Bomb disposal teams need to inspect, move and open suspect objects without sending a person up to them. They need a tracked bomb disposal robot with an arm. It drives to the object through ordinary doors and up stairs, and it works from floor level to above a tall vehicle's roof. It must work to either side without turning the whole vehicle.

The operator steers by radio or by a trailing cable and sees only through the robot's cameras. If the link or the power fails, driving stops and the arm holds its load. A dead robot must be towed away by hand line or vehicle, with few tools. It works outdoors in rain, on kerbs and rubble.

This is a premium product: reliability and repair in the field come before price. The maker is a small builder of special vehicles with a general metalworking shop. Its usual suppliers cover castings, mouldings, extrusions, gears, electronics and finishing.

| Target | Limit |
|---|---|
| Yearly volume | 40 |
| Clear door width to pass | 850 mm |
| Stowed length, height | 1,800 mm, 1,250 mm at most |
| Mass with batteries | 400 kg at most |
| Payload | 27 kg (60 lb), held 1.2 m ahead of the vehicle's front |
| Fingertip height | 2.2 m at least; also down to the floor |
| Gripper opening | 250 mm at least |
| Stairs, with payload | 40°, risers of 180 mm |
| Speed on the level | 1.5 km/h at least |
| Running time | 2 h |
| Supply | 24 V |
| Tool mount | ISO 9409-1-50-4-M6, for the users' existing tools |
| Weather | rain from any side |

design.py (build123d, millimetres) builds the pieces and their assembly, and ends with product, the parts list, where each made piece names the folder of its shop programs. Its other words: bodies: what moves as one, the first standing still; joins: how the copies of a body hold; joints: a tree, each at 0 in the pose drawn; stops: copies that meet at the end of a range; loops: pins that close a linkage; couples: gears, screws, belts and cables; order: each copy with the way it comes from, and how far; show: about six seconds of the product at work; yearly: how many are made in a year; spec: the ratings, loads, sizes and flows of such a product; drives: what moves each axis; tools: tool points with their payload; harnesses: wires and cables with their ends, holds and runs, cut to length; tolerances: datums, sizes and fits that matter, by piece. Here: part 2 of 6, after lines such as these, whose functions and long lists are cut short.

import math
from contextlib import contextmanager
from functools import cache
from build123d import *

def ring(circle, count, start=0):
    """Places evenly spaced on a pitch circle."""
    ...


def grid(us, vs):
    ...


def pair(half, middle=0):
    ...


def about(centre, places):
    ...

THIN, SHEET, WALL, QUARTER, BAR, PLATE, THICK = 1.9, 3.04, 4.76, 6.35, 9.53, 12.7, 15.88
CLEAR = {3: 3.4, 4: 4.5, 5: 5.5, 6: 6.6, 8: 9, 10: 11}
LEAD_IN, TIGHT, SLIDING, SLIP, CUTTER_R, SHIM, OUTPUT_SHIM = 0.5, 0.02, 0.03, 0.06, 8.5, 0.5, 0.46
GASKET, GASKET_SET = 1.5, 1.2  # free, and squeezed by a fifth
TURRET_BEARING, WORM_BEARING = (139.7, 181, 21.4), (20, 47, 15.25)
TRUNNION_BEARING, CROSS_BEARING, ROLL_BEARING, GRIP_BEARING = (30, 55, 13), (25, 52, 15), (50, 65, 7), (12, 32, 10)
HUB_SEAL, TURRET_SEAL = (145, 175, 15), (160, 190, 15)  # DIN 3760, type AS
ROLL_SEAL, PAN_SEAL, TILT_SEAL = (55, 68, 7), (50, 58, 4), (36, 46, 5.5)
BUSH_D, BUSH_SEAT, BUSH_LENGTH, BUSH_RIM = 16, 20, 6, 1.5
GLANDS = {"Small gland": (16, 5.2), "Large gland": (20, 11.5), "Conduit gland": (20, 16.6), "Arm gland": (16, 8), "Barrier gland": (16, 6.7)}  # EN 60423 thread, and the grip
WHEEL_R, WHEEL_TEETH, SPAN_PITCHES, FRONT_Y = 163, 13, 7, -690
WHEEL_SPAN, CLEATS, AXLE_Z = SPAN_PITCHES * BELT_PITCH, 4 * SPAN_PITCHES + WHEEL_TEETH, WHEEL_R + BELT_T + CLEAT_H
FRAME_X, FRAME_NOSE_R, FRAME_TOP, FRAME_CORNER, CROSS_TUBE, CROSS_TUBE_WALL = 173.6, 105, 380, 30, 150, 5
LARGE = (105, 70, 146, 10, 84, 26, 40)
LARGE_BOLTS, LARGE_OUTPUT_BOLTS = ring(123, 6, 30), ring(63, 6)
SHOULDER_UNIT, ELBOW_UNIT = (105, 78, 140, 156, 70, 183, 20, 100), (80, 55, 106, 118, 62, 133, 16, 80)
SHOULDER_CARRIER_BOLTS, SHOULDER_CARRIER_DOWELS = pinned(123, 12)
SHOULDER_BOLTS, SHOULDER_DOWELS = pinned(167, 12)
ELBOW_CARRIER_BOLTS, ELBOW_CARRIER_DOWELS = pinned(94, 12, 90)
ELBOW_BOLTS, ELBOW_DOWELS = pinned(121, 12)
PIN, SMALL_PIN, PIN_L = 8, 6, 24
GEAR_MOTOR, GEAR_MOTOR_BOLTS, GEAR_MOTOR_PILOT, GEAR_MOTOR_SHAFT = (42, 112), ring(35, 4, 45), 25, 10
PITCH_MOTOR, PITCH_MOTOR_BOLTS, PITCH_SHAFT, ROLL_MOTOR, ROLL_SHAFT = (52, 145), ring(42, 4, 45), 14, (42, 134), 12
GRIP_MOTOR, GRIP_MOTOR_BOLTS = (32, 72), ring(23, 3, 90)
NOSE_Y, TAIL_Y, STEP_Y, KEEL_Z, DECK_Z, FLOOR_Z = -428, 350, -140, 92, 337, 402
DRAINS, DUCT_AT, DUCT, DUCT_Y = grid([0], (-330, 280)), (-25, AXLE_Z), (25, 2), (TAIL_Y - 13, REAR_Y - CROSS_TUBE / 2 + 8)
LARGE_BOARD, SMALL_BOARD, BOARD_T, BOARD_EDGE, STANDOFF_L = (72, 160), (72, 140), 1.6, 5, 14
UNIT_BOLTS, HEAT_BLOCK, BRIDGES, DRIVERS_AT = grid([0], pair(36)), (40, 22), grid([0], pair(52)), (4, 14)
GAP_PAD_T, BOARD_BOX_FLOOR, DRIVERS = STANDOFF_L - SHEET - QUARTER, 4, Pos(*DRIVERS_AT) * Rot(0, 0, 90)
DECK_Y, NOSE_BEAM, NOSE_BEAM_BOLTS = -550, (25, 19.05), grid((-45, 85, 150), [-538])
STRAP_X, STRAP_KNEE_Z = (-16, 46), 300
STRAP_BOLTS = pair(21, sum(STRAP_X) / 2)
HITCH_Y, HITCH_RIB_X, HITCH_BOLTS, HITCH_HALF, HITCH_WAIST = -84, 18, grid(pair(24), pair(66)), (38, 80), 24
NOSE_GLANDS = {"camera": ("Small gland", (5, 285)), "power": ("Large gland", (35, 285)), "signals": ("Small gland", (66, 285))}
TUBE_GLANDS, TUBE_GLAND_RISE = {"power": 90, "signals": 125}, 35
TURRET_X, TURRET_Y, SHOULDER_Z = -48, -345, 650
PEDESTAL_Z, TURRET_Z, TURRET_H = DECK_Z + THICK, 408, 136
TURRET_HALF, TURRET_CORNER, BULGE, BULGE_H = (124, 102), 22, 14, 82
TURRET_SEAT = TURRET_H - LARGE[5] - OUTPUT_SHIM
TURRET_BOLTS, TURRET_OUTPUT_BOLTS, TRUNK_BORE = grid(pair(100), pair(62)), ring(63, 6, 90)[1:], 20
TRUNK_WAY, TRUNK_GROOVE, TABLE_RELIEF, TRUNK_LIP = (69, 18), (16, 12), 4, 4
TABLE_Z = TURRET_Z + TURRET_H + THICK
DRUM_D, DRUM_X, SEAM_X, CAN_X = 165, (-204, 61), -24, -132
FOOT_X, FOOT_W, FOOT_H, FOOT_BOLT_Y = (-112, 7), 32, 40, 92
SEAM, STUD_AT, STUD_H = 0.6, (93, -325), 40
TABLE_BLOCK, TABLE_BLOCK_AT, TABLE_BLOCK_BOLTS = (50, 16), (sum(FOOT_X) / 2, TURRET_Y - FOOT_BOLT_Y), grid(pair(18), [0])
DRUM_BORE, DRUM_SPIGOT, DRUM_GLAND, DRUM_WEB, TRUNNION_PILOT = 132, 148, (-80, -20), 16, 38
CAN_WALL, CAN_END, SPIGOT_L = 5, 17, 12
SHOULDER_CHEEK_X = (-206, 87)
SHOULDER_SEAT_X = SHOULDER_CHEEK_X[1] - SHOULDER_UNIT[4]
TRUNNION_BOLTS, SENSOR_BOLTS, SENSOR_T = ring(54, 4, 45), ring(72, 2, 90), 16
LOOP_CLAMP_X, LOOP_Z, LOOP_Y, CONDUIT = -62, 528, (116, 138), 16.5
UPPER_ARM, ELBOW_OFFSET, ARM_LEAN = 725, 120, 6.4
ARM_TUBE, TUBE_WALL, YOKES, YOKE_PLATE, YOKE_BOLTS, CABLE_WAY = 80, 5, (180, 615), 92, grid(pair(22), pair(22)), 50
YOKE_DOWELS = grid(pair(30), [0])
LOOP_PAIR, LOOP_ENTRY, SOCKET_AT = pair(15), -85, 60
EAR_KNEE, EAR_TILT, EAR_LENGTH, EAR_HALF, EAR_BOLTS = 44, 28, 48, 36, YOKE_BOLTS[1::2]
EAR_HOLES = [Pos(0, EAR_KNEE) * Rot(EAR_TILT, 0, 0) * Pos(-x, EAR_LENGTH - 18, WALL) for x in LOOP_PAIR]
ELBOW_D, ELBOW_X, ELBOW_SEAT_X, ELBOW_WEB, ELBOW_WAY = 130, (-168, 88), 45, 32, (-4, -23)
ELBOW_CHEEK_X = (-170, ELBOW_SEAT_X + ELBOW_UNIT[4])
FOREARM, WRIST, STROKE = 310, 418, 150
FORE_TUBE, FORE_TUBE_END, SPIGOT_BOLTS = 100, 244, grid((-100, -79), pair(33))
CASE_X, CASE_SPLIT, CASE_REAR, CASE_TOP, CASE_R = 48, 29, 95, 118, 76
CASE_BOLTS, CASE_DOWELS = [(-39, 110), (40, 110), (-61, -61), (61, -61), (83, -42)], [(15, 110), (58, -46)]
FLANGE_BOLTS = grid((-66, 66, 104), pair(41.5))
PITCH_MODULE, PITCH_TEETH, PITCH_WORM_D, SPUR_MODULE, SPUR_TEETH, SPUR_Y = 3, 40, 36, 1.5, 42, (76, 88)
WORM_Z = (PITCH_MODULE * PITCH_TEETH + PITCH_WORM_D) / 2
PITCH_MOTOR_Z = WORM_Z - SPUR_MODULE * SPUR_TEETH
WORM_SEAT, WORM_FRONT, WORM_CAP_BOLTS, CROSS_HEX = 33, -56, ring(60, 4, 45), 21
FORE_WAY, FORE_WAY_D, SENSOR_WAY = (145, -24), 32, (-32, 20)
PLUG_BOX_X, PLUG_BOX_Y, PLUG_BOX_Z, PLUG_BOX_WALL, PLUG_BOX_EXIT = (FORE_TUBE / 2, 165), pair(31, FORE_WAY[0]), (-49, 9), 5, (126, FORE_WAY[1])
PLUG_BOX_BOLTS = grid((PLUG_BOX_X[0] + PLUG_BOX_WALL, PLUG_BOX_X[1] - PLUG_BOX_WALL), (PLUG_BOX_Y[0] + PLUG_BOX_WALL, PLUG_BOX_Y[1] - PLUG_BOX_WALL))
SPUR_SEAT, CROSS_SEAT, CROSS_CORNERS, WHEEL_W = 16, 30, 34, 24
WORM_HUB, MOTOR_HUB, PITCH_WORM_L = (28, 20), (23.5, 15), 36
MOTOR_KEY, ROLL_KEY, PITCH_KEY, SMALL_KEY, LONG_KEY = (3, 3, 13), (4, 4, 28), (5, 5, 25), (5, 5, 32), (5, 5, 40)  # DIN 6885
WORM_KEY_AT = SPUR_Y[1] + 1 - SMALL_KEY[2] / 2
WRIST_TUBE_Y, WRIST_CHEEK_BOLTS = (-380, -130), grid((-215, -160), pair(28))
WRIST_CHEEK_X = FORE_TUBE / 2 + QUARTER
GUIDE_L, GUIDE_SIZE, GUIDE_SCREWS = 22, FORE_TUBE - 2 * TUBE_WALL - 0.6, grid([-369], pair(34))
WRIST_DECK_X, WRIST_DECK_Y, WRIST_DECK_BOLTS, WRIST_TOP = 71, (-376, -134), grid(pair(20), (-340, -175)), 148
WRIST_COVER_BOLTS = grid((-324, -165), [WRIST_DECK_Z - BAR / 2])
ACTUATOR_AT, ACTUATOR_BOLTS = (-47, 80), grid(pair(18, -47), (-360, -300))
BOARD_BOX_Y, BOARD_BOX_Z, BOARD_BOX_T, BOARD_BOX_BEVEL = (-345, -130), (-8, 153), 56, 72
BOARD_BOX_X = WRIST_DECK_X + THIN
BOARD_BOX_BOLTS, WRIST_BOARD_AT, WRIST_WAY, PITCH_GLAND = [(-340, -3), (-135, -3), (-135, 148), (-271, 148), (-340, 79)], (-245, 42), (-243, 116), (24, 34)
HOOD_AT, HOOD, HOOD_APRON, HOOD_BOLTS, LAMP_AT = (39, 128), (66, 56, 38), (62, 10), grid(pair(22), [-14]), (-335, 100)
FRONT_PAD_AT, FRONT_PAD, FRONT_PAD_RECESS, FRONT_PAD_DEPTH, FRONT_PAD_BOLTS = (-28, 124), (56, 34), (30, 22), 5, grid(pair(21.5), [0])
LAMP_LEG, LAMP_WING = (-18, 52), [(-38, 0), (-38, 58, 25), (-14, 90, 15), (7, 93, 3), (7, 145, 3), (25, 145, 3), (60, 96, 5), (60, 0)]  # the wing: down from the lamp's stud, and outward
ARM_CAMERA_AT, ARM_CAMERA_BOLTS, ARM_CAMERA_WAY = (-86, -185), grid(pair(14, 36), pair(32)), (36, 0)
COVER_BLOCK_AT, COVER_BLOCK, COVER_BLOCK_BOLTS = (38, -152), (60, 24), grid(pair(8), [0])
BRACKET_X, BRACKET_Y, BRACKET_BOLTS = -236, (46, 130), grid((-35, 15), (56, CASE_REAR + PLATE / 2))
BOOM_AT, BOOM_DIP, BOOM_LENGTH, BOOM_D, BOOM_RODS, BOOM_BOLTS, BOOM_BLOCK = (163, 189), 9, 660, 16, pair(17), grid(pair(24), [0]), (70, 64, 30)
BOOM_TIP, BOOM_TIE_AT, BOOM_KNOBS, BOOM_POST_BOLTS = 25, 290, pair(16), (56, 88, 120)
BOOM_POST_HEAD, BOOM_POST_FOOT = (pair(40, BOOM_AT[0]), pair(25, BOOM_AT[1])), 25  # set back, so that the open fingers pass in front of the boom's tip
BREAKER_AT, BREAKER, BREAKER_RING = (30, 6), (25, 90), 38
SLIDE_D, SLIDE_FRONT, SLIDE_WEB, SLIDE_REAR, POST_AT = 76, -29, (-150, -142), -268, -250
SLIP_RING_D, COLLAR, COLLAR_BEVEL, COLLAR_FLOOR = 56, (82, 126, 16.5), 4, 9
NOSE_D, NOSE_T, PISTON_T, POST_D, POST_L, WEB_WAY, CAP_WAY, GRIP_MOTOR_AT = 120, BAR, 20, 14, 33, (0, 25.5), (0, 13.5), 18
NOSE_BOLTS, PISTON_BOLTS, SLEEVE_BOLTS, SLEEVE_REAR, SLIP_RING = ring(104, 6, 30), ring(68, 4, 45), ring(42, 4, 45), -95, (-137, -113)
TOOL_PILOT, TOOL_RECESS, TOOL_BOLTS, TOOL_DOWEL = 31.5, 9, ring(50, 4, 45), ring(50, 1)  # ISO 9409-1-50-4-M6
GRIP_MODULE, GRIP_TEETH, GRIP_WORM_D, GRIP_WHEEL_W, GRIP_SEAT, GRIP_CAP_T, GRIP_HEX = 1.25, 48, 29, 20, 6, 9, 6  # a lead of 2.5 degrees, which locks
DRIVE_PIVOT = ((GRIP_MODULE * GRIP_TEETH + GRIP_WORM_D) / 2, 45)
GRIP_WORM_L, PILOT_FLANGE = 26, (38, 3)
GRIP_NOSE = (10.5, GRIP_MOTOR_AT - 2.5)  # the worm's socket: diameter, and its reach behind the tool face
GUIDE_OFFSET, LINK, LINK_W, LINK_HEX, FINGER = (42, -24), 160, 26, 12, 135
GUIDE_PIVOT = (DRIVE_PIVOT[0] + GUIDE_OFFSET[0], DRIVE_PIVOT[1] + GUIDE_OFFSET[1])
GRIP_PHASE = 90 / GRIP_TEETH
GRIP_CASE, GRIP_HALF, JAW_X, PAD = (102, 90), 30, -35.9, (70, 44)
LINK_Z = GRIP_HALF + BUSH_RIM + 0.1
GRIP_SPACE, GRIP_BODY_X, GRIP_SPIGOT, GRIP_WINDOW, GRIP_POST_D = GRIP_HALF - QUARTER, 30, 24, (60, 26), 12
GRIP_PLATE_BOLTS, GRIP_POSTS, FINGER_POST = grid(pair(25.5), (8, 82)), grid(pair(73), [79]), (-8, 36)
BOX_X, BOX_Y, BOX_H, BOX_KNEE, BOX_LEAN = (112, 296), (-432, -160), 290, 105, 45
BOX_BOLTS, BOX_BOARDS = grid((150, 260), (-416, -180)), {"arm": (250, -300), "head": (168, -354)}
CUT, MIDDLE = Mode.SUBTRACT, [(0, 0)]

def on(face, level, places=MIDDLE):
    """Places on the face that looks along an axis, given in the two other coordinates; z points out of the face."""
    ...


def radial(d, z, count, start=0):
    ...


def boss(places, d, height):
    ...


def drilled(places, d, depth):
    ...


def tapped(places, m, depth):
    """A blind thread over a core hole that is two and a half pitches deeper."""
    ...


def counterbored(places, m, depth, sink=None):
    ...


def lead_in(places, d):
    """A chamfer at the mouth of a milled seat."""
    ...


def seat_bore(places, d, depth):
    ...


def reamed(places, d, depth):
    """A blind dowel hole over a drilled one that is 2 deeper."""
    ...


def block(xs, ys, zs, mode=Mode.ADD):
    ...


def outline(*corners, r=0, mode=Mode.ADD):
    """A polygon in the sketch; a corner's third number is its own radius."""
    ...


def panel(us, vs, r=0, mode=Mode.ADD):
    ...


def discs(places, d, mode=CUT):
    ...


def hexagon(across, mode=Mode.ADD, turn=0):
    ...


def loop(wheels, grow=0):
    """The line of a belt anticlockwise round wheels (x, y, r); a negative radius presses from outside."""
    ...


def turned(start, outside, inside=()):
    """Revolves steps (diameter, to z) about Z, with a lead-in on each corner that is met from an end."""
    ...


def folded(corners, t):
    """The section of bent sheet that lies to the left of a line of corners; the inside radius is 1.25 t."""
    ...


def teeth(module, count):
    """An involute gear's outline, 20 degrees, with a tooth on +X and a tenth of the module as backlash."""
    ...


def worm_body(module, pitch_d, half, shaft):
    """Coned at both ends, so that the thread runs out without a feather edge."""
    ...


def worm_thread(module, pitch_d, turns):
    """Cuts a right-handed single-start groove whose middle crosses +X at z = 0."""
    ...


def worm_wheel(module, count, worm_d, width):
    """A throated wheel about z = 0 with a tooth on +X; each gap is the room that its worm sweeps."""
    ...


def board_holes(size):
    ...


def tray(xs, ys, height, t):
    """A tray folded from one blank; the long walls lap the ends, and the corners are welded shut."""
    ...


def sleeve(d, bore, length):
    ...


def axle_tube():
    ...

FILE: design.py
def make_cross_tube():
    """Houses the left belt's motor, whose leads leave by two glands."""
    with BuildPart() as p:
        add(axle_tube())
        for name, x in TUBE_GLANDS.items():
            drilled(radial(CROSS_TUBE, x, 1, TUBE_GLAND_RISE), GLANDS[NOSE_GLANDS[name][0]][0], 2 * CROSS_TUBE_WALL)
    return p.part


def make_rear_tube():
    """Houses the right belt's motor"""
    with BuildPart() as p:
        add(axle_tube())
        drilled(radial(CROSS_TUBE, DUCT_AT[0], 1, 180), DUCT[0], 2 * CROSS_TUBE_WALL)
    return p.part


def make_cable_duct():
    """Leads from the rear tube into the well"""
    return plain_ring(DUCT[0] - 2 * DUCT[1], DUCT[0], DUCT_Y[1] - DUCT_Y[0])


def make_nose_beam():
    """Carries the deck's front edge."""
    with BuildPart() as p:
        with BuildSketch():
            panel(pair(FRAME_X), (DECK_Y, DECK_Y + NOSE_BEAM[0]))
            discs(NOSE_BEAM_BOLTS, 8)
        extrude(amount=NOSE_BEAM[1])
    return p.part


def make_deck_strap():
    """Comes down over the deck's edge, and lies on top of the cross tube; y up, z forward."""
    ahead, below = DECK_Y - FRONT_Y, STRAP_KNEE_Z - AXLE_Z
    span = math.hypot(ahead, below)
    slope, length = math.atan2(below, ahead) - math.asin(CROSS_TUBE / 2 / span), math.sqrt(span ** 2 - (CROSS_TUBE / 2) ** 2) + 6
    with BuildPart() as p:
        with BuildSketch(Plane.YZ.offset(STRAP_X[0])):
            folded([(STRAP_KNEE_Z - length * math.sin(slope), length * math.cos(slope)), (STRAP_KNEE_Z, 0), (PEDESTAL_Z + 2, 0)], WALL)
        extrude(amount=STRAP_X[1] - STRAP_X[0])
        drilled(on("+Z", WALL, grid(STRAP_BOLTS, [DECK_Z + THICK / 2])), CLEAR[5], WALL)
    return p.part


def make_hitch_rib():
    with BuildPart() as p:
        with BuildSketch():
            panel((HITCH_Y, -62), pair(48))
            discs(MIDDLE, CROSS_TUBE)
        extrude(amount=QUARTER)
    return p.part


def hitch_outline():
    """An ear for each bolt, and a waist between them."""
    x, y = HITCH_HALF
    right = [(x, -y, 13), (x, 26 - y, 12), (HITCH_WAIST, 46 - y, 25), (HITCH_WAIST, y - 60, 25), (x, y - 40, 12), (x, y, 13)]
    outline(*right, *[(-u, v, r) for u, v, r in right[::-1]])


def make_hitch_pad():
    with BuildPart() as p:
        with BuildSketch():
            hitch_outline()
            discs(HITCH_BOLTS, 10)
        extrude(amount=PLATE)
    return p.part


# ---------------------------------------------------------------- turret and shoulder

def make_pedestal():
    """z is measured from the underside of the turret housing. Both cones slide on, so that the shim can set them."""
    foot, top, land, journal = PEDESTAL_Z - TURRET_Z, TURRET_SEAT, TURRET_SEAL[2], TURRET_BEARING[0] - SLIDING
    with BuildPart() as p:
        turned(foot, [(140, -3), (TURRET_SEAL[0], land), (150, land + 2), (journal, land + 25), (134, top - 28), (journal, top)], [(108, top - 50), (LARGE[0], top)])
        tapped(on("+Z", top, LARGE_BOLTS) + on("-Z", foot, LARGE_BOLTS), 8, 20)
    return p.part


def make_turret_housing():
    (x, y), c, seat, width = TURRET_HALF, TURRET_CORNER, TURRET_BEARING[1] - 2 * TIGHT, TURRET_BEARING[2]
    with BuildPart() as p:
        with BuildSketch():
            outline((x - c - BULGE, -y - BULGE), (x, c - y), (x, y - c), (x - c, y), (c - x, y), (-x, y - c), (-x, c - y), (BULGE + c - x, -y - BULGE))
            discs(MIDDLE, seat - 10)
        extrude(amount=TURRET_H)
        with BuildSketch(Plane.YZ):
            outline((-y - BULGE, BULGE_H), (-y, BULGE_H + BULGE), (-y, TURRET_H), (-y - BULGE, TURRET_H))
        extrude(amount=x, both=True, mode=CUT)
        seat_bore(on("-Z", 0), TURRET_SEAL[1] - 2 * TIGHT, TURRET_SEAL[2])
        seat_bore(on("-Z", TURRET_SEAL[2]), seat, 2 + width)
        seat_bore(on("+Z", TURRET_H), seat, TURRET_H - TURRET_SEAT + SHIM + width)
        with BuildSketch(Plane.XY, Plane.XY.offset(TURRET_H - 60)):
            with Locations(*grid(pair(109.5), [0])):
                RectangleRounded(19, 96, CUTTER_R)
        extrude(amount=60, mode=CUT)
        tapped(on("+Z", TURRET_H, TURRET_BOLTS), 10, 22)
        tapped(on("+Y", y, grid([LOOP_CLAMP_X], (LOOP_Z - TURRET_Z - 18, LOOP_Z - TURRET_Z - 34))), 5, 10)
    return p.part


def make_turret_table():
    """Carries the shoulder, and the side box on its shelf. The trunk wires lie in a groove, which drains over the rear edge."""
    (x, y), c, origin = TURRET_HALF, TURRET_CORNER, (-TURRET_X, -TURRET_Y)
    right, rear, left = BOX_X[1] - TURRET_X + 6, BOX_Y[1] - TURRET_Y, BOX_X[0] - TURRET_X
    with BuildPart() as p:
        with BuildSketch():
            outline((c - x, -y), (right, -y, 12), (right, rear, 12), (left, rear, 12), (left - rear + y, y, 20), (c - x, y), (-x, y - c), (-x, c - y))
            discs(MIDDLE, LARGE[6] + 0.5)
            discs(grid([f - TURRET_X for f in FOOT_X], pair(FOOT_BOLT_Y)), 10)
            discs(about(origin, about(TABLE_BLOCK_AT, TABLE_BLOCK_BOLTS)), 5)
        extrude(amount=THICK)
        block(pair(TRUNK_GROOVE[0] / 2), (0, y), (THICK - TRUNK_GROOVE[1], THICK), CUT)
        with BuildSketch(Plane.XY.offset(THICK)):
            panel((DRUM_X[1] - TURRET_X, left - 2), pair(36), CUTTER_R)
        extrude(amount=-TABLE_RELIEF, mode=CUT)
        counterbored(on("+Z", THICK, TURRET_BOLTS + TURRET_OUTPUT_BOLTS), 10, THICK, 9)
        counterbored(on("-Z", 0, about(origin, BOX_BOLTS)), 6, THICK)
    return p.part


def make_table_block():
    """A guard in front of the gap under the shoulder drum."""
    with BuildPart() as p:
        with BuildSketch():
            RectangleRounded(*TABLE_BLOCK, 2)
            discs(TABLE_BLOCK_BOLTS, CLEAR[5])
        extrude(amount=THICK)
    return p.part


def drum_foot(x):
    """The foot under the shoulder drum, with an ear for a bolt at each end."""
    sole = TABLE_Z - SHOULDER_Z
    with BuildPart() as p:
        with BuildSketch(Plane.XY.offset(x)):
            Circle(DRUM_D / 2)
            panel(pair(TURRET_HALF[1]), (sole, sole + FOOT_H))
            fillet([v for v in vertices() if abs(v.Y - sole - FOOT_H) < 0.1 and abs(v.X) < FOOT_BOLT_Y], CUTTER_R)
        extrude(amount=FOOT_W / 2, both=True)
        drilled(on("+Y", sole + FOOT_H, grid(pair(FOOT_BOLT_Y), [x])), CLEAR[10], FOOT_H)
    return p.part


def make_shoulder_gear_case():
    """The reducer's carrier is bolted and pinned to its web; the reducer's case turns in its shroud."""
    web = SHOULDER_SEAT_X - DRUM_WEB
    with BuildPart() as p:
        boss(on("+Z", SEAM_X), DRUM_D, DRUM_X[1] - SEAM_X)
        add(drum_foot(FOOT_X[1]))
        boss(on("-Z", SEAM_X), DRUM_SPIGOT - 0.1, 5)
        drilled(on("+Z", DRUM_X[1]), SHOULDER_UNIT[3] + 2, DRUM_X[1] - SHOULDER_SEAT_X)
        drilled(on("-Z", SEAM_X - 5), 140, web - SEAM_X + 5)
        seat_bore(on("+Z", SHOULDER_SEAT_X), SHOULDER_UNIT[0], DRUM_WEB)
        drilled(on("+Z", FOOT_X[1] + FOOT_W / 2, about((0, TABLE_Z - SHOULDER_Z), [TRUNK_WAY])), TRUNK_BORE, FOOT_W)
        drilled(on("+Z", SHOULDER_SEAT_X, SHOULDER_CARRIER_BOLTS), CLEAR[8], DRUM_WEB)
        drilled(on("+Z", SHOULDER_SEAT_X, SHOULDER_CARRIER_DOWELS), PIN - TIGHT, DRUM_WEB)
    return p.part


def make_shoulder_motor_case():
    with BuildPart() as p:
        boss(on("+Z", CAN_X), DRUM_D, SEAM_X - SEAM - CAN_X)
        add(drum_foot(FOOT_X[0]))
        boss(on("-Z", CAN_X), DRUM_D - 2 * CAN_WALL - 0.1, SPIGOT_L)
        Hole(DRUM_BORE / 2)
        drilled(on("+Z", SEAM_X - SEAM), DRUM_SPIGOT, 50)
        drilled(radial(DRUM_D, CAN_X - SPIGOT_L / 2, 3, -10), 4, 20)
        drilled([Rot(0, 0, DRUM_GLAND[1]) * on("+X", DRUM_D / 2, [(0, DRUM_GLAND[0])])[0]], 16, 20)
    return p.part


def motor_can(d, length, start):
    """Closes a drum; its end holds the trunnion bearing outside and the angle sensor inside."""
    with BuildPart() as p:
        turned(0, [(d, length)], [(TRUNNION_BEARING[1] - TIGHT, TRUNNION_BEARING[2]), (48, CAN_END), (d - 2 * CAN_WALL, length)])
        drilled(radial(d, length - SPIGOT_L / 2, 3, start), CLEAR[4], CAN_WALL + 1)
        tapped(on("+Z", CAN_END, SENSOR_BOLTS), 4, 9)
    return p.part


def make_shoulder_can():
    return motor_can(DRUM_D, CAN_X - DRUM_X[0], -10)


def make_elbow_can():
    return motor_can(ELBOW_D, -ELBOW_SEAT_X - ELBOW_X[0], 0)


def make_trunnion():
    """Hollow, so that the sensor's hub can be seen home. It floats in its bearing, to suit the welded yoke's width; z = 0 is the cheek's outer face."""
    end = -PLATE - 2 - CAN_END - SENSOR_T
    with BuildPart() as p:
        turned(end, [(TRUNNION_BEARING[0] - 2 * TIGHT, -PLATE - 1), (TRUNNION_PILOT - SLIP, 0), (68, 6)], [(18.5, 6)])
        drilled(on("+Z", 6), 20, 10)
        drilled(on("+Z", 6, TRUNNION_BOLTS), CLEAR[5], 6)
    return p.part


def make_loop_clamp():
    """Holds the two conduits behind the turret."""
    with BuildPart() as p:
        with BuildSketch():
            outline((TURRET_HALF[1], -42), (TURRET_HALF[1] + 12, -42), (TURRET_HALF[1] + 12, -12, 1.5), (LOOP_Y[1] + 13, -12, 6), (LOOP_Y[1] + 13, 13, 6), (TURRET_HALF[1], 13))
            discs(grid(LOOP_Y, [0]), CONDUIT)
        extrude(amount=PLATE)
        drilled(on("+X", TURRET_HALF[1] + 12, grid((-18, -34), [PLATE / 2])), CLEAR[5], 12)
    return p.part


# ---------------------------------------------------------------- upper arm and elbow

def box_tube(size, z0, z1):
    with BuildPart() as p:
        with BuildSketch(Plane.XY.offset(z0)):
            Rectangle(size, size)
            Rectangle(size - 2 * TUBE_WALL, size - 2 * TUBE_WALL, mode=CUT)
        extrude(amount=z1 - z0)
    return p.part


def make_arm_tube():
    return box_tube(ARM_TUBE, YOKES[0] + ARM_TUBE / 2, YOKES[1] - ARM_TUBE / 2)


def yoke_tube(left, right):
    with BuildPart() as p:
        add(box_tube(ARM_TUBE, left + PLATE, right - PLATE))
        drilled(on("+X", ARM_TUBE / 2), CABLE_WAY, TUBE_WALL)
    return p.part


def make_shoulder_yoke_tube():
    with BuildPart() as p:
        add(yoke_tube(*(x - TURRET_X for x in SHOULDER_CHEEK_X)))
        drilled(on("+Y", ARM_TUBE / 2, grid(LOOP_PAIR, [LOOP_ENTRY])), CONDUIT, TUBE_WALL)
        drilled(on("+Y", ARM_TUBE / 2, [(LOOP_PAIR[0], SOCKET_AT)]), 16, TUBE_WALL)
    return p.part


def make_elbow_yoke_tube():
    return yoke_tube(*ELBOW_CHEEK_X)


def make_yoke_plate():
    with BuildPart() as p:
        with BuildSketch():
            RectangleRounded(YOKE_PLATE, YOKE_PLATE, 5)
            discs(YOKE_BOLTS, 10)
            discs(YOKE_DOWELS, 12 - TIGHT)
            discs(MIDDLE, 28)
        extrude(amount=PLATE)
    return p.part


def shoulder_cheek(r):
    with BuildPart() as p:
        with BuildSketch():
            Circle(r)
            panel((0, YOKES[0] + YOKE_PLATE / 2), pair(YOKE_PLATE / 2), 5)
            fillet([v for v in vertices() if v.X < r and abs(abs(v.Y) - YOKE_PLATE / 2) < 0.1], 20)
            discs(about((YOKES[0], 0), YOKE_BOLTS), CLEAR[10])
        extrude(amount=PLATE)
    return p.part


def make_shoulder_drive_cheek():
    with BuildPart() as p:
        add(shoulder_cheek(SHOULDER_UNIT[5] / 2))
        drilled(on("+Z", PLATE), SHOULDER_UNIT[7], PLATE)
        drilled(on("+Z", PLATE, SHOULDER_BOLTS), CLEAR[8], PLATE)
        drilled(on("+Z", PLATE, SHOULDER_DOWELS), PIN - TIGHT, PLATE)
        drilled(on("+Z", PLATE, about((YOKES[0], 0), YOKE_DOWELS)), 12 + TIGHT, PLATE)
    return p.part


def make_shoulder_free_cheek():
    with BuildPart() as p:
        add(shoulder_cheek(60))
        drilled(on("+Z", PLATE), TRUNNION_PILOT, PLATE)
        drilled(on("+Z", PLATE, TRUNNION_BOLTS), 5, PLATE)
    return p.part


def make_loop_ear():
    """Holds the two conduits on the upper arm, and aims them down and outward."""
    (out, rise), = ring(2 * EAR_LENGTH, 1, EAR_TILT)
    with BuildPart() as p:
        with BuildSketch(Plane.YZ):
            folded([(8, 0), (EAR_KNEE, 0), (EAR_KNEE + out, rise)], WALL)
        extrude(amount=EAR_HALF, both=True)
        drilled(on("+Z", WALL, EAR_BOLTS), CLEAR[10], WALL)
        drilled(EAR_HOLES, CONDUIT, WALL)
    return p.part


def elbow_cheek(r):
    """About the elbow axis, x along the upper arm."""
    yoke = (YOKES[1] - UPPER_ARM, -ELBOW_OFFSET)
    corner = YOKE_PLATE / 2 - 5
    with BuildPart() as p:
        with BuildSketch():
            add(Face(loop([(0, 0, r), *[(*c, 5) for c in about(yoke, [(-corner, corner), (-corner, -corner), (corner, -corner)])]])))
            discs(about(yoke, YOKE_BOLTS), CLEAR[10])
        extrude(amount=PLATE)
    return p.part


def make_elbow_drive_cheek():
    with BuildPart() as p:
        add(elbow_cheek(ELBOW_UNIT[5] / 2 + 2))
        drilled(on("+Z", PLATE), ELBOW_UNIT[7], PLATE)
        drilled(on("+Z", PLATE, ELBOW_BOLTS), CLEAR[6], PLATE)
        drilled(on("+Z", PLATE, ELBOW_DOWELS), SMALL_PIN - TIGHT, PLATE)
        drilled(on("+Z", PLATE, about((YOKES[1] - UPPER_ARM, -ELBOW_OFFSET), YOKE_DOWELS)), 12 + TIGHT, PLATE)
        drilled(on("+Z", PLATE, [(YOKES[1] - UPPER_ARM, -ELBOW_OFFSET)]), 20, PLATE)
    return p.part


def make_elbow_free_cheek():
    with BuildPart() as p:
        add(elbow_cheek(44))
        drilled(on("+Z", PLATE), TRUNNION_PILOT, PLATE)
        drilled(on("+Z", PLATE, TRUNNION_BOLTS), 5, PLATE)
    return p.part


def make_elbow_case():
    """The drum's reducer end, with the square spigot that the forearm tube slides over."""
    half, end = FORE_TUBE / 2 - TUBE_WALL - 0.3, -112
    with BuildPart() as p:
        boss(on("+Z", -ELBOW_SEAT_X), ELBOW_D, ELBOW_X[1] + ELBOW_SEAT_X)
        with BuildSketch(Plane.XY.offset(-ELBOW_SEAT_X)):
            Circle(ELBOW_D / 2)
            panel((end, 0), pair(half), 2)
            fillet([v for v in vertices() if -60 < v.X < 0], CUTTER_R)
        extrude(amount=ELBOW_SEAT_X + half)
        boss(on("-Z", -ELBOW_SEAT_X), ELBOW_D - 2 * CAN_WALL - 0.1, SPIGOT_L)
        drilled(on("+Z", ELBOW_X[1]), ELBOW_UNIT[3] + 2, ELBOW_X[1] - ELBOW_SEAT_X)
        drilled(on("-Z", -ELBOW_SEAT_X - SPIGOT_L), 106, 2 * ELBOW_SEAT_X + SPIGOT_L - ELBOW_WEB)
        seat_bore(on("+Z", ELBOW_SEAT_X), ELBOW_UNIT[0], ELBOW_WEB)
        drilled(on("-X", end, [(5, 0)]), 72, 56)
        drilled(on("-X", end, [ELBOW_WAY]), 20, 66)
        drilled(on("+Z", ELBOW_SEAT_X, ELBOW_CARRIER_BOLTS), CLEAR[6], ELBOW_WEB)
        reamed(on("+Z", ELBOW_SEAT_X, ELBOW_CARRIER_DOWELS), SMALL_PIN - TIGHT, PIN_L / 2 + 1)
        tapped(on("+Z", half, SPIGOT_BOLTS) + on("-Z", -ELBOW_SEAT_X, SPIGOT_BOLTS), 8, 14)
        drilled(radial(ELBOW_D, -ELBOW_SEAT_X - SPIGOT_L / 2, 3), 4, 15)
    return p.part


# ---------------------------------------------------------------- forearm and wrist pitch: x rearward, y up, z to the right

def arm_section(x0, x1):
    """Extruded square tube, used as it comes."""
    with BuildPart() as p:
        with BuildSketch(Plane.YZ.offset(x0)):
            Rectangle(FORE_TUBE, FORE_TUBE)
            Rectangle(FORE_TUBE - 2 * TUBE_WALL, FORE_TUBE - 2 * TUBE_WALL, mode=CUT)
        extrude(amount=x1 - x0)
    return p.part


def make_forearm_tube():
    with BuildPart() as p:
        add(arm_section(CASE_REAR + PLATE, FORE_TUBE_END))
        drilled(on("+Z", FORE_TUBE / 2, about((FOREARM, 0), SPIGOT_BOLTS)), CLEAR[8], FORE_TUBE)
        drilled(on("+Z", FORE_TUBE / 2, [FORE_WAY]), FORE_WAY_D, TUBE_WALL)
    return p.part


def plug_box_outline(inset=0, r=3, mode=Mode.ADD):
    panel(*((a + inset, b - inset) for a, b in (PLUG_BOX_X, PLUG_BOX_Y)), r, mode)


def make_plug_box():
    """Welded over the forearm's window; the elbow's and the pitch drive's leads are plugged under its lid. x to the right, z up."""
    floor, top = PLUG_BOX_Z
    with BuildPart() as p:
        with BuildSketch(Plane.XY.offset(floor)):
            plug_box_outline()
        extrude(amount=top - floor)
        with BuildSketch(Plane.XY.offset(floor + 4)):
            plug_box_outline(PLUG_BOX_WALL, 11)
        extrude(amount=top - floor, mode=CUT)
        drilled(on("-X", PLUG_BOX_X[0], [FORE_WAY]), FORE_WAY_D, 2 * PLUG_BOX_WALL)
        drilled(on("+X", PLUG_BOX_X[1], [FORE_WAY]), 20, PLUG_BOX_WALL)
        drilled(on("-Y", PLUG_BOX_Y[0], [PLUG_BOX_EXIT]), 16, PLUG_BOX_WALL)
        tapped(on("+Z", top, PLUG_BOX_BOLTS), 4, 9)
    return p.part


def make_plug_box_gasket():
    with BuildPart() as p:
        with BuildSketch():
            plug_box_outline()
            plug_box_outline(PLUG_BOX_WALL + 1, 11, CUT)
            discs(PLUG_BOX_BOLTS, CLEAR[4])
        extrude(amount=GASKET)
    return p.part


def make_plug_box_lid():
    with BuildPart() as p:
        with BuildSketch():
            plug_box_outline()
            discs(PLUG_BOX_BOLTS, CLEAR[4])
        extrude(amount=SHEET)
    return p.part


def make_forearm_flange():
    """x up, y to the right."""
    with BuildPart() as p:
        with BuildSketch():
            panel((-CASE_R, CASE_TOP), pair(FORE_TUBE / 2 + 6), 6)
            discs(FLANGE_BOLTS, CLEAR[6])
            discs([(PITCH_MOTOR_Z, 0)], GEAR_MOTOR_PILOT)
            discs([SENSOR_WAY], 7)
        extrude(amount=PLATE)
        counterbored(on("-Z", 0, about((PITCH_MOTOR_Z, 0), PITCH_MOTOR_BOLTS)), 5, PLATE, PLATE - 7)
        tapped(on("+X", CASE_TOP, [(x, y - CASE_REAR) for x, y in BRACKET_BOLTS if y > CASE_REAR]), 6, 13)
    return p.part


def pitch_outline():
    outline((CASE_REAR, -CASE_R), (CASE_REAR, CASE_TOP), (WORM_FRONT + 10, CASE_TOP), (WORM_FRONT, CASE_TOP - 10), (WORM_FRONT, 50, CUTTER_R), (-CASE_R, 22, 20), (-CASE_R, -CASE_R, 22))


def gear_pocket():
    with BuildPart() as p:
        with BuildSketch():
            outline((72, -24, CUTTER_R), (CASE_REAR, -24), (CASE_REAR, CASE_TOP - 4), (72, CASE_TOP - 4, CUTTER_R))
        extrude(amount=35, both=True)
    return p.part


def make_pitch_case():
    top = on("+Z", CASE_SPLIT)
    with BuildPart() as p:
        with BuildSketch(Plane.XY.offset(-CASE_X)):
            pitch_outline()
        extrude(amount=CASE_X + CASE_SPLIT)
        drilled(top, 132, 2 * CASE_SPLIT)
        seat_bore(on("+Z", -CASE_SPLIT), CROSS_BEARING[1] - TIGHT, CROSS_BEARING[2])
        drilled(top, 44, CASE_X + CASE_SPLIT)
        add(gear_pocket(), mode=CUT)
        front = on("-X", WORM_FRONT - 20, [(WORM_Z, 0)])
        drilled(front, WORM_BEARING[1], WORM_SEAT + WORM_BEARING[2] - WORM_FRONT + 20)
        drilled(front, 40, CASE_REAR - WORM_FRONT + 5)
        drilled(on("+X", CASE_REAR, [SENSOR_WAY]), 7, 42)
        tapped(on("-X", WORM_FRONT, about((WORM_Z, 0), WORM_CAP_BOLTS)), 5, 10)
        tapped(on("+Z", CASE_SPLIT, CASE_BOLTS), 5, 14)
        drilled(on("+Z", CASE_SPLIT, CASE_DOWELS), 6 - TIGHT, 12)
        drilled(on("+Z", CASE_SPLIT, CASE_DOWELS), 5.8, 15)
        tapped(on("+X", CASE_REAR, [b for b in FLANGE_BOLTS if b[1] < 0]), 6, 14)
        tapped(on("+Y", CASE_TOP, [(y, x) for x, y in BRACKET_BOLTS if y < CASE_REAR]), 6, 13)
    return p.part


def make_pitch_cover():
    with BuildPart() as p:
        with BuildSketch(Plane.XY.offset(CASE_SPLIT)):
            pitch_outline()
            discs(MIDDLE, 44)
            discs(CASE_DOWELS, 6 + TIGHT)
        extrude(amount=CASE_X - CASE_SPLIT)
        seat_bore(on("-Z", CASE_SPLIT), CROSS_BEARING[1] - TIGHT, CROSS_BEARING[2])
        add(gear_pocket(), mode=CUT)
        counterbored(on("+Z", CASE_X, CASE_BOLTS), 5, CASE_X - CASE_SPLIT)
        tapped(on("-Z", CASE_SPLIT, SENSOR_BOLTS), 4, 9)
        tapped(on("+X", CASE_REAR, [b for b in FLANGE_BOLTS if b[1] > 0]), 6, 14)
    return p.part


def key_seat(shaft, key, z):
    """A DIN 6885 seat on +X; key is (width, height, length)."""
    with BuildPart() as p:
        with BuildSketch(Plane.YZ.offset(shaft / 2 - 0.6 * key[1])):
            with Locations((0, z)):
                SlotOverall(key[2], key[0], rotation=90)
        extrude(amount=key[1])
    return p.part


def keyway(shaft, key, zs):
    block((0, shaft / 2 + 0.4 * key[1] + 0.3), pair(key[0] / 2), zs, CUT)


def pitch_worm_blank(stock=0):
    """stock: what the grinder takes off the journals."""
    journal, end = WORM_BEARING[0] + TIGHT + stock, WORM_SEAT + WORM_BEARING[2]
    with BuildPart() as p:
        turned(-end, [(journal, -WORM_SEAT), (26, WORM_SEAT), (journal, end), (19, SPUR_Y[0] - WORM_HUB[1]), (SPUR_SEAT - TIGHT, SPUR_Y[1] + 3)])
        worm_body(PITCH_MODULE, PITCH_WORM_D, PITCH_WORM_L / 2, 26)
    return p.part


def make_pitch_worm():
    with BuildPart() as p:
        add(pitch_worm_blank())
        worm_thread(PITCH_MODULE, PITCH_WORM_D, 4)
        add(key_seat(SPUR_SEAT, SMALL_KEY, WORM_KEY_AT), mode=CUT)
    return p.part

def make_pitch_wheel():
    with BuildPart() as p:
        worm_wheel(PITCH_MODULE, PITCH_TEETH, PITCH_WORM_D, WHEEL_W)
        with BuildSketch():
            hexagon(CROSS_SEAT + SLIP)
        extrude(amount=WHEEL_W, both=True, mode=CUT)
    return p.part


def make_cross_shaft():
    """Hexagons take the worm wheel and both cheeks."""
    end, journal = WRIST_CHEEK_X + BAR - 0.3, CROSS_BEARING[0] + TIGHT / 2
    with BuildPart() as p:
        turned(-end, [(journal, -CASE_SPLIT), (CROSS_CORNERS, WHEEL_W / 2), (CROSS_SEAT - 2 * TIGHT, CASE_SPLIT), (journal, end)])
        with BuildSketch():
            Circle(CROSS_SEAT)
            hexagon(CROSS_SEAT, CUT)
        extrude(amount=WHEEL_W / 2, both=True, mode=CUT)
        with BuildSketch(Plane.XY.offset(WRIST_CHEEK_X), Plane.XY.offset(-end)):
            Circle(CROSS_HEX)
            hexagon(CROSS_HEX - SLIP, CUT)
        extrude(amount=end - WRIST_CHEEK_X, mode=CUT)
        tapped(on("+Z", end) + on("-Z", -end), 10, 20)
    return p.part


def spur(module, count, bore, width):
    with BuildPart() as p:
        with BuildSketch():
            teeth(module, count)
            discs(MIDDLE, bore)
        extrude(amount=width)
    return p.part


def hubbed_gear(bore, key, hub):
    """Its hub lies below z = 0, and lengthens the key."""
    with BuildPart() as p:
        add(spur(SPUR_MODULE, SPUR_TEETH, bore, SPUR_Y[1] - SPUR_Y[0]))
        boss(on("-Z", 0), *hub)
        Hole(bore / 2)
        keyway(bore, key, pair(30))
    return p.part


def make_motor_gear():
    return hubbed_gear(PITCH_SHAFT, PITCH_KEY, MOTOR_HUB)


def make_worm_gear():
    return hubbed_gear(SPUR_SEAT, SMALL_KEY, WORM_HUB)


def make_worm_cap():
    """Its spigot presses the front bearing's cup."""
    with BuildPart() as p:
        with BuildSketch():
            outline((-26, -28), (29, -28), (29, 28), (-26, 28), r=4)
        extrude(amount=5)
        boss(on("-Z", 0), WORM_BEARING[1] - 0.1, -WORM_FRONT - WORM_SEAT - WORM_BEARING[2] - SHIM)
        drilled(on("+Z", 0), 40, 30)
        drilled(on("+Z", 5, WORM_CAP_BOLTS), CLEAR[5], 5)
    return p.part


def make_wrist_cheek():
    with BuildPart() as p:
        with BuildSketch():
            outline((-230, -40, 8), (40, -40, 39), (40, 40, 39), (-230, 40, 8))
            hexagon(CROSS_HEX, CUT)
            discs(WRIST_CHEEK_BOLTS, CLEAR[8])
        extrude(amount=BAR)
    return p.part


def make_cheek_pad():
    """Welded to the wrist tube, and tapped through with it."""
    with BuildPart() as p:
        with BuildSketch():
            panel((-232, -140), pair(42), 8)
            discs(WRIST_CHEEK_BOLTS, 8)
        extrude(amount=QUARTER)
    return p.part


def post_slot():
    """The cable post runs in it, and stops the slide at its front end."""
    with Locations((-WRIST - POST_AT - STROKE / 2 + 1, 0)):
        SlotCenterToCenter(STROKE + 1, POST_D + 1)


def make_wrist_tube():
    half = FORE_TUBE / 2
    with BuildPart() as p:
        add(arm_section(*WRIST_TUBE_Y))
        drilled(on("+Z", half, WRIST_CHEEK_BOLTS), 8, FORE_TUBE)
        drilled(on("+Z", half, GUIDE_SCREWS), CLEAR[5], FORE_TUBE)
        drilled(on("+Y", half, [(y, x) for x, y in WRIST_DECK_BOLTS]), 5, TUBE_WALL)
        with BuildSketch(Plane.XZ.offset(-half)):
            post_slot()
        extrude(amount=TUBE_WALL, mode=CUT)
    return p.part


def make_wrist_deck():
    """x rearward, y to the left."""
    with BuildPart() as p:
        with BuildSketch():
            panel(WRIST_DECK_Y, pair(WRIST_DECK_X), 2)
            discs([(y, -x) for x, y in ACTUATOR_BOLTS], 6)
        extrude(amount=BAR)
        with BuildSketch():
            post_slot()
            offset(amount=1)
        extrude(amount=BAR, mode=CUT)
        counterbored(on("+Z", BAR, [(y, x) for x, y in WRIST_DECK_BOLTS]), 5, BAR, 4.5)
        for face, y in zip(("-Y", "+Y"), pair(WRIST_DECK_X)):
            tapped(on(face, y, [(x, BAR / 2) for x, _ in WRIST_COVER_BOLTS]), 5, 13)
    return p.part


def make_wrist_cover():
    """Lies on its back: x to the left, y rearward, z down from the top."""
    front = WRIST_DECK_Y[0] - THIN - 0.5
    down = lambda places: [(u, WRIST_TOP - z) for u, z in places]
    with BuildPart() as p:
        add(tray(pair(BOARD_BOX_X), (front, WRIST_DECK_Y[1] + THIN + 0.5), WRIST_TOP - FORE_TUBE / 2 - 0.3, THIN))
        drilled(on("+X", BOARD_BOX_X, down(WRIST_COVER_BOLTS)), CLEAR[5], 2 * BOARD_BOX_X)
        drilled(on("+X", BOARD_BOX_X, down([LAMP_AT])), 12.5, THIN)
        drilled(on("-X", -BOARD_BOX_X, down([WRIST_WAY])), 30, THIN)
        drilled(on("-Y", front, down(about((-HOOD_AT[0], HOOD_AT[1]), HOOD_BOLTS) + about((-FRONT_PAD_AT[0], FRONT_PAD_AT[1]), FRONT_PAD_BOLTS))), CLEAR[4], THIN)
        drilled(on("-Y", front, down([(-HOOD_AT[0], HOOD_AT[1])])), 13, THIN)
        with BuildSketch(Plane.XZ.offset(-front)):
            with Locations(*down([(-ACTUATOR_AT[0], ACTUATOR_AT[1] - 20)])):
                SlotCenterToCenter(40, 18, rotation=90)
        extrude(amount=-THIN, mode=CUT)
        *bolts, way = on("-Z", 0, [(-x, y) for x, y in about(ARM_CAMERA_AT, [*ARM_CAMERA_BOLTS, ARM_CAMERA_WAY])])
        drilled(bolts + on("-Z", 0, [(-x, y) for x, y in about(COVER_BLOCK_AT, COVER_BLOCK_BOLTS)]), CLEAR[5], THIN)
        drilled([way], 13, THIN)
    return p.part


def make_cover_block():
    """A bare mount for accessories on the wrist cover."""
    with BuildPart() as p:
        with BuildSketch():
            RectangleRounded(*COVER_BLOCK, 4)
            discs(COVER_BLOCK_BOLTS, 5)
            discs(grid(pair(22), [0]), 6)
        extrude(amount=THICK)
    return p.part


def make_camera_hood():
    """Its apron reaches down to the wrist collar."""
    (wide, high, deep), (drop, thick) = HOOD, HOOD_APRON
    with BuildPart() as p:
        with BuildSketch():
            RectangleRounded(wide, high, 3)
        extrude(amount=deep)
        with BuildSketch():
            outline((-wide / 2, 0, 0), (-wide / 2, 14 - drop), (14 - wide / 2, -drop), (wide / 2, -drop), (wide / 2, 0, 0), r=3)
        extrude(amount=thick)
        with BuildSketch(Plane.XY.offset(thick)):
            RectangleRounded(wide - 7, high - 7, CUTTER_R)
        extrude(amount=deep, mode=CUT)
        drilled(on("-Z", 0), 16, thick)
        drilled(on("-Z", 0, HOOD_BOLTS), 4, thick)
    return p.part


def make_front_pad():
    """A recessed seat for a sight, beside the hood."""
    with BuildPart() as p:
        with BuildSketch():
            RectangleRounded(*FRONT_PAD, 4)
            discs(FRONT_PAD_BOLTS, 4)
        extrude(amount=THICK)
        with BuildSketch(Plane.XY.offset(THICK)):
            RectangleRounded(*FRONT_PAD_RECESS, 5)
        extrude(amount=-FRONT_PAD_DEPTH, mode=CUT)
    return p.part


def make_lamp_bracket():
    """Lies under the lamp's foot and one of the cover's screws; its wing guards the lamp and takes accessories. x rearward, y down."""
    (y, z), (front, rear) = WRIST_COVER_BOLTS[0], LAMP_LEG
    with BuildPart() as p:
        with BuildSketch(Plane.XZ):
            folded([(front, 0), (rear, 0), (rear, 150)], SHEET)
        extrude(amount=70, both=True)
        with BuildSketch(Plane.YZ):
            outline(*LAMP_WING)
            with Locations((42, 62)):
                SlotOverall(22, 8, mode=CUT)
            discs([(18, 108), (18, 130)], CLEAR[6])
        extrude(amount=rear + 1, both=True, mode=Mode.INTERSECT)
        drilled(on("+Z", SHEET), 12.5, SHEET)
        drilled(on("+Z", SHEET, [(y - LAMP_AT[0], LAMP_AT[1] - z)]), CLEAR[5], SHEET)
    return p.part


def board_box_outline(inset=0, r=3):
    (y0, y1), (z0, z1) = ((a + inset, b - inset) for a, b in (BOARD_BOX_Y, BOARD_BOX_Z))
    bevel = BOARD_BOX_BEVEL - 0.6 * inset
    outline((y0, z0), (y1, z0), (y1, z1), (y0 + bevel, z1), (y0, z1 - bevel), r=r)


def make_board_box():
    """The island on its floor takes the motor drivers' heat through a gap pad."""
    posts, floor = about(WRIST_BOARD_AT, [hole[::-1] for hole in board_holes(SMALL_BOARD)]), BOARD_BOX_FLOOR
    with BuildPart() as p:
        with BuildSketch():
            board_box_outline()
        extrude(amount=BOARD_BOX_T)
        with BuildSketch(Plane.XY.offset(floor)):
            board_box_outline(8, 14)
        extrude(amount=BOARD_BOX_T, mode=CUT)
        with BuildSketch():
            with Locations(Pos(*WRIST_BOARD_AT) * Rot(0, 0, 90) * DRIVERS):
                RectangleRounded(*HEAT_BLOCK, 2)
        extrude(amount=STANDOFF_L - GAP_PAD_T)
        drilled(on("+Z", floor, posts), 4.2, floor)
        drilled(on("+Z", floor, WRIST_COVER_BOLTS), CLEAR[5], floor)
        drilled(on("+Z", floor, [WRIST_WAY]), 16, floor)
        tapped(on("+Z", BOARD_BOX_T, BOARD_BOX_BOLTS), 4, 9)
        drilled(on("+X", BOARD_BOX_Y[1], [PITCH_GLAND]), 16, 10)
    return p.part


def make_board_box_gasket():
    with BuildPart() as p:
        with BuildSketch():
            board_box_outline()
            with BuildSketch(mode=CUT):
                board_box_outline(11, 14)
            discs(BOARD_BOX_BOLTS, CLEAR[4])
        extrude(amount=GASKET)
    return p.part


def make_board_box_lid():
    with BuildPart() as p:
        with BuildSketch():
            board_box_outline()
            discs(BOARD_BOX_BOLTS, CLEAR[4])
        extrude(amount=SHEET)
    return p.part


def make_boom_bracket():
    """Lies on the pitch case."""
    with BuildPart() as p:
        with BuildSketch():
            panel((BRACKET_X - 4, CASE_SPLIT - 1), BRACKET_Y, 3)
            discs(grid([BRACKET_X + PLATE / 2], BOOM_POST_BOLTS), CLEAR[6])
        extrude(amount=BAR)
        counterbored(on("+Z", BAR, BRACKET_BOLTS), 6, BAR, 3.5)
    return p.part


def make_boom_post():
    """Leans back from the bracket to the clamp."""
    foot, ((front, rear), (low, top)) = CASE_TOP + BAR, BOOM_POST_HEAD
    with BuildPart() as p:
        with BuildSketch():
            outline((BRACKET_Y[0], foot), (BRACKET_Y[1], foot), (rear, low, 12), (rear, top, 12), (front, top, 12), (BRACKET_Y[0], foot + BOOM_POST_FOOT, 12))
            discs(about(BOOM_AT, ring(2 * BOOM_BOLTS[1][0], 2, BOOM_DIP)), CLEAR[8])
        extrude(amount=PLATE)
        tapped(on("-Y", CASE_TOP + BAR, grid(BOOM_POST_BOLTS, [PLATE / 2])), 6, 13)
    return p.part


def boom_block(length, screws=(0,), ring_d=0):
    """z runs rearward along the rods, x outward; screws: where the upper rod is pinched."""
    _, high, wide = BOOM_BLOCK
    with BuildPart() as p:
        with BuildSketch():
            add(Face(loop([(0, BOOM_RODS[1], wide / 2), (0, BOOM_RODS[0], wide / 2)] + [(*BREAKER_AT, ring_d / 2)] * bool(ring_d))))
            discs(grid([0], BOOM_RODS), BOOM_D + 0.03)
        extrude(amount=length / 2, both=True)
        drilled(on("+Y", high / 2, grid([0], screws)) + on("-Y", -high / 2), 6, 10)
    return p.part


def make_boom_clamp():
    with BuildPart() as p:
        add(boom_block(BOOM_BLOCK[0], BOOM_KNOBS))
        tapped(on("-X", -BOOM_BLOCK[2] / 2, [bolt[::-1] for bolt in BOOM_BOLTS]), 8, 15)
    return p.part


def make_boom_tie():
    return boom_block(BOOM_TIP)


def make_boom_tip():
    """Its ring holds the tool."""
    with BuildPart() as p:
        add(boom_block(BOOM_TIP, ring_d=BREAKER_RING))
        drilled(on("+Z", BOOM_TIP / 2, [BREAKER_AT]), BREAKER[0] + 0.03, BOOM_TIP)
        drilled(on("+X", BREAKER_AT[0] + BREAKER_RING / 2, [(BREAKER_AT[1], 0)]), 6, 10)
    return p.part


def make_boom_rod():
    with BuildPart() as p:
        boss(on("+Z", 0), BOOM_D, BOOM_LENGTH)
    return p.part


# ---------------------------------------------------------------- slide and roll: z forward from the tool face

def make_slide():
    flange = -WRIST_TUBE_Y[0] - WRIST
    with BuildPart() as p:
        turned(SLIDE_REAR, [(SLIDE_D - 0.2, flange), (NOSE_D, SLIDE_FRONT)], [(60, SLIDE_WEB[0]), (GEAR_MOTOR_PILOT, SLIDE_WEB[1]), (60, SLEEVE_REAR), (ROLL_BEARING[1], SLIDE_FRONT)])
        drilled(on("+Z", SLIDE_FRONT, NOSE_BOLTS), 5, SLIDE_FRONT - flange)
        drilled(on("+Z", SLIDE_WEB[1], GEAR_MOTOR_BOLTS), CLEAR[4], 8)
        drilled(on("+Z", SLIDE_WEB[1], [WEB_WAY]), 7, 8)
        tapped(on("-Z", SLIDE_REAR, PISTON_BOLTS), 4, 12)
        drilled(on("+Y", SLIDE_D / 2, [(0, POST_AT)]), POST_D, 12)
        drilled(on("-Y", -SLIDE_D / 2, [(0, sum(SLIP_RING) / 2)]), 6, 10)
    return p.part


def guide_square():
    """The guides run greased."""
    RectangleRounded(GUIDE_SIZE, GUIDE_SIZE, 4)


def make_front_guide():
    with BuildPart() as p:
        with BuildSketch():
            guide_square()
            discs(MIDDLE, SLIDE_D)
        extrude(amount=-GUIDE_L)
        for face, x in zip(("-X", "+X"), pair(GUIDE_SIZE / 2)):
            tapped(on(face, x, [(z, WRIST_TUBE_Y[0] - y) for y, z in GUIDE_SCREWS]), 5, 13)
    return p.part


def make_rear_guide():
    """Runs in the square tube, and keeps the slide from turning; two flutes pass the tips of the deck's screws, and a pocket the roll motor's tail."""
    with BuildPart() as p:
        with BuildSketch():
            guide_square()
            discs([(x, -GUIDE_SIZE / 2 - 7.5) for x, _ in WRIST_DECK_BOLTS[::2]], 18)
        extrude(amount=PISTON_T)
        drilled(on("-Z", 0), ROLL_MOTOR[0] + 2, PISTON_T - 3)
        counterbored(on("+Z", PISTON_T, PISTON_BOLTS), 4, PISTON_T)
    return p.part


def make_cable_post():
    return sleeve(POST_D + 2 * TIGHT, 9, POST_L)


def make_nose_ring():
    """Holds the roll bearings in; the actuator pushes its lug."""
    with BuildPart() as p:
        with BuildSketch():
            Circle(NOSE_D / 2)
            add(Face(loop([(0, 0, 22), (*ACTUATOR_AT, 12)])))
            discs(MIDDLE, 61)
            discs(NOSE_BOLTS, CLEAR[5])
            discs([ACTUATOR_AT], CLEAR[6])
        extrude(amount=NOSE_T)
        seat_bore(on("+Z", NOSE_T), ROLL_SEAL[1], ROLL_SEAL[2])
    return p.part


def make_wrist_collar():
    """Shrouds the tool flange and the roll seal, and backs the nose ring's lug."""
    bore, d, height = COLLAR
    with BuildPart() as p:
        with BuildSketch(Plane.XZ):
            outline((bore / 2, 0), (d / 2, 0), (d / 2, height - COLLAR_BEVEL), (d / 2 - COLLAR_BEVEL, height), (bore / 2, height))
        revolve(axis=Axis.Z)
        counterbored(on("+Z", height, NOSE_BOLTS), 5, height, height - COLLAR_FLOOR)
    return p.part


def make_roll_sleeve():
    """Its front is the tool face, ISO 9409-1-50-4-M6; the grip motor lies inside."""
    with BuildPart() as p:
        turned(SLEEVE_REAR, [(ROLL_BEARING[0] + TIGHT / 2, SLIDE_FRONT), (ROLL_SEAL[0], -17), (80, 0)], [(34, -GRIP_MOTOR_AT), (0, -TOOL_RECESS), (TOOL_PILOT, 0)])
        Hole(6.5)
        tapped(on("+Z", 0, TOOL_BOLTS), 6, 13)
        reamed(on("+Z", 0, TOOL_DOWEL), SMALL_PIN + TIGHT, 8)
        counterbored(on("+Z", -TOOL_RECESS, GRIP_MOTOR_BOLTS), 3, GRIP_MOTOR_AT - TOOL_RECESS, GRIP_MOTOR_AT - TOOL_RECESS - 2.5)
        tapped(on("-Z", SLEEVE_REAR, SLEEVE_BOLTS), 4, 12)
    return p.part


def make_roll_spacer():
    return sleeve(55, ROLL_BEARING[0] + 0.2, SLIDE_FRONT - SLEEVE_REAR - 2 * ROLL_BEARING[2])


def make_sleeve_cap():
    """Clamps the bearings; its keyed stub takes the roll motor and carries the slip ring."""
    with BuildPart() as p:
        turned(SLIP_RING[0], [(20 - SLIP, SLEEVE_REAR - 6), (55, SLEEVE_REAR), (34 - SLIP, SLEEVE_REAR + 3)], [(ROLL_SHAFT + SLIDING, SLEEVE_REAR + 3)])
        keyway(ROLL_SHAFT, ROLL_KEY, (SLIP_RING[0], SLEEVE_REAR + 3))
        drilled(on("+Z", SLEEVE_REAR, SLEEVE_BOLTS), CLEAR[4], 6)
        drilled(on("+Z", SLEEVE_REAR + 3, [CAP_WAY]), CLEAR[4], 9)
    return p.part


# ---------------------------------------------------------------- gripper: y forward from the tool face

PIVOTS = [(s * x, y) for s in (1, -1) for x, y in (DRIVE_PIVOT, GUIDE_PIVOT)]


def make_grip_case():
    """The worm's housing, between the two plates; the wheels reach the worm through its window, and a spigot passes their thrust to each plate."""
    centre = [(0, DRIVE_PIVOT[1])]
    with BuildPart() as p:
        block(pair(GRIP_BODY_X), (0, GRIP_CASE[1]), pair(GRIP_SPACE))
        boss(on("+Z", GRIP_SPACE, centre) + on("-Z", -GRIP_SPACE, centre), GRIP_SPIGOT - SLIP, QUARTER - 0.5)
        with BuildSketch(Plane.YZ):
            with Locations((DRIVE_PIVOT[1], 0)):
                RectangleRounded(*GRIP_WINDOW, 5)
        extrude(amount=GRIP_BODY_X, both=True, mode=CUT)
        drilled(on("+Y", GRIP_CASE[1]), GRIP_BEARING[1], GRIP_CASE[1])
        drilled(on("-Y", 0), PILOT_FLANGE[0] + 0.5, PILOT_FLANGE[1])
        drilled(on("+Y", GRIP_CASE[1], TOOL_BOLTS), CLEAR[6], GRIP_CASE[1])
        drilled(on("+Y", GRIP_CASE[1], TOOL_BOLTS), 7, GRIP_CASE[1] / 2)  # they meet the holes from the other end
        reamed(on("-Y", 0, [(-x, z) for x, z in TOOL_DOWEL]), SMALL_PIN - TIGHT, 9)
        tapped(on("+Z", GRIP_SPACE, GRIP_PLATE_BOLTS) + on("-Z", -GRIP_SPACE, GRIP_PLATE_BOLTS), 4, 15)
    return p.part


def make_grip_plate():
    """Above and below; the links sweep over its sunk screws."""
    x, y = GRIP_CASE
    with BuildPart() as p:
        with BuildSketch():
            outline((-x, 0), (x, 0), (x, 45), (80, y), (-80, y), (-x, 45), r=10)
            discs(PIVOTS, BUSH_SEAT)
            discs([(0, DRIVE_PIVOT[1])], GRIP_SPIGOT)
        extrude(amount=QUARTER)
        counterbored(on("+Z", QUARTER, GRIP_PLATE_BOLTS + GRIP_POSTS), 4, QUARTER, 4.2)
    return p.part


def make_grip_post():
    with BuildPart() as p:
        turned(-GRIP_SPACE, [(GRIP_POST_D, GRIP_SPACE)])
        tapped(on("+Z", GRIP_SPACE) + on("-Z", -GRIP_SPACE), 4, 15)
    return p.part


def make_grip_pilot():
    """Centres the gripper on the tool face before the motor's hexagon enters, and backs the rear worm bearing; its flange passes the thrust to the tool face."""
    with BuildPart() as p:
        turned(0.5 - TOOL_RECESS, [(TOOL_PILOT - SLIP, 0), PILOT_FLANGE, (GRIP_BEARING[1] + 2 * TIGHT, GRIP_SEAT)], [(26, GRIP_SEAT)])
    return p.part


def make_grip_cap():
    with BuildPart() as p:
        turned(SHIM - GRIP_SEAT, [(GRIP_BEARING[1] + 2 * TIGHT, 0), (62, GRIP_CAP_T)], [(26, -3), (0, GRIP_CAP_T)])
        drilled(on("+Z", GRIP_CAP_T, TOOL_BOLTS), CLEAR[6], GRIP_CAP_T)
    return p.part


def grip_worm_blank(stock=0):
    end = DRIVE_PIVOT[1] - GRIP_SEAT
    seat, journal = end - GRIP_BEARING[2], GRIP_BEARING[0] + TIGHT / 2 + stock
    with BuildPart() as p:
        turned(-DRIVE_PIVOT[1] - GRIP_NOSE[1], [(GRIP_NOSE[0], -end), (journal, -seat), (17, seat), (journal, end)])
        worm_body(GRIP_MODULE, GRIP_WORM_D, GRIP_WORM_L / 2, 17)
    return p.part


def make_grip_worm():
    """Its nose reaches through the pilot to the motor's hexagon, which lies under the tool face's recess."""
    end = DRIVE_PIVOT[1] + GRIP_NOSE[1]
    with BuildPart() as p:
        add(grip_worm_blank())
        drilled(on("-Z", -end), GRIP_HEX, 18)
        lead_in(on("-Z", -end), GRIP_HEX)
        worm_thread(GRIP_MODULE, GRIP_WORM_D, 5)
        with BuildSketch(Plane.XY.offset(-end)):
            hexagon(GRIP_HEX + SLIP)
        extrude(amount=9, mode=CUT)
    return p.part


def make_grip_wheel():
    hub = GRIP_HALF - QUARTER - 0.3
    with BuildPart() as p:
        worm_wheel(GRIP_MODULE, GRIP_TEETH, GRIP_WORM_D, GRIP_WHEEL_W)
        Cylinder(14, 2 * hub)
        Hole(BUSH_D / 2)
        keyway(BUSH_D, SMALL_KEY, pair(hub))
    return p.part


def make_wheel_shaft():
    """The hexagons stand a quarter tooth off the key, so that one worm suits both wheels."""
    end = LINK_Z + BAR - 0.2
    with BuildPart() as p:
        turned(-end, [(BUSH_D - SLIP, end)])
        with BuildSketch(Plane.XY.offset(LINK_Z), Plane.XY.offset(-end)):
            Circle(BUSH_D)
            hexagon(LINK_HEX - SLIP, CUT, -GRIP_PHASE)
        extrude(amount=end - LINK_Z, mode=CUT)
        add(key_seat(BUSH_D, LONG_KEY, 0), mode=CUT)
        tapped(on("+Z", end) + on("-Z", -end), 8, 18)
    return p.part


def make_finger_pin(allowance=0):
    end = LINK_Z + BAR - 0.2
    with BuildPart() as p:
        turned(-end, [(LINK_HEX - TIGHT, -LINK_Z), (BUSH_D - SLIP + allowance, LINK_Z), (LINK_HEX - TIGHT, end)])
        tapped(on("+Z", end) + on("-Z", -end), 8, 18)
    return p.part


def link(driven):
    with BuildPart() as p:
        with BuildSketch():
            add(Face(loop([(0, 0, LINK_W / 2 + 3 * driven), (LINK, 0, LINK_W / 2)])))
            discs([(LINK, 0)], LINK_HEX)
            if driven:
                hexagon(LINK_HEX, CUT)
            else:
                discs(MIDDLE, LINK_HEX)
        extrude(amount=BAR)
    return p.part


def make_drive_link():
    return link(True)
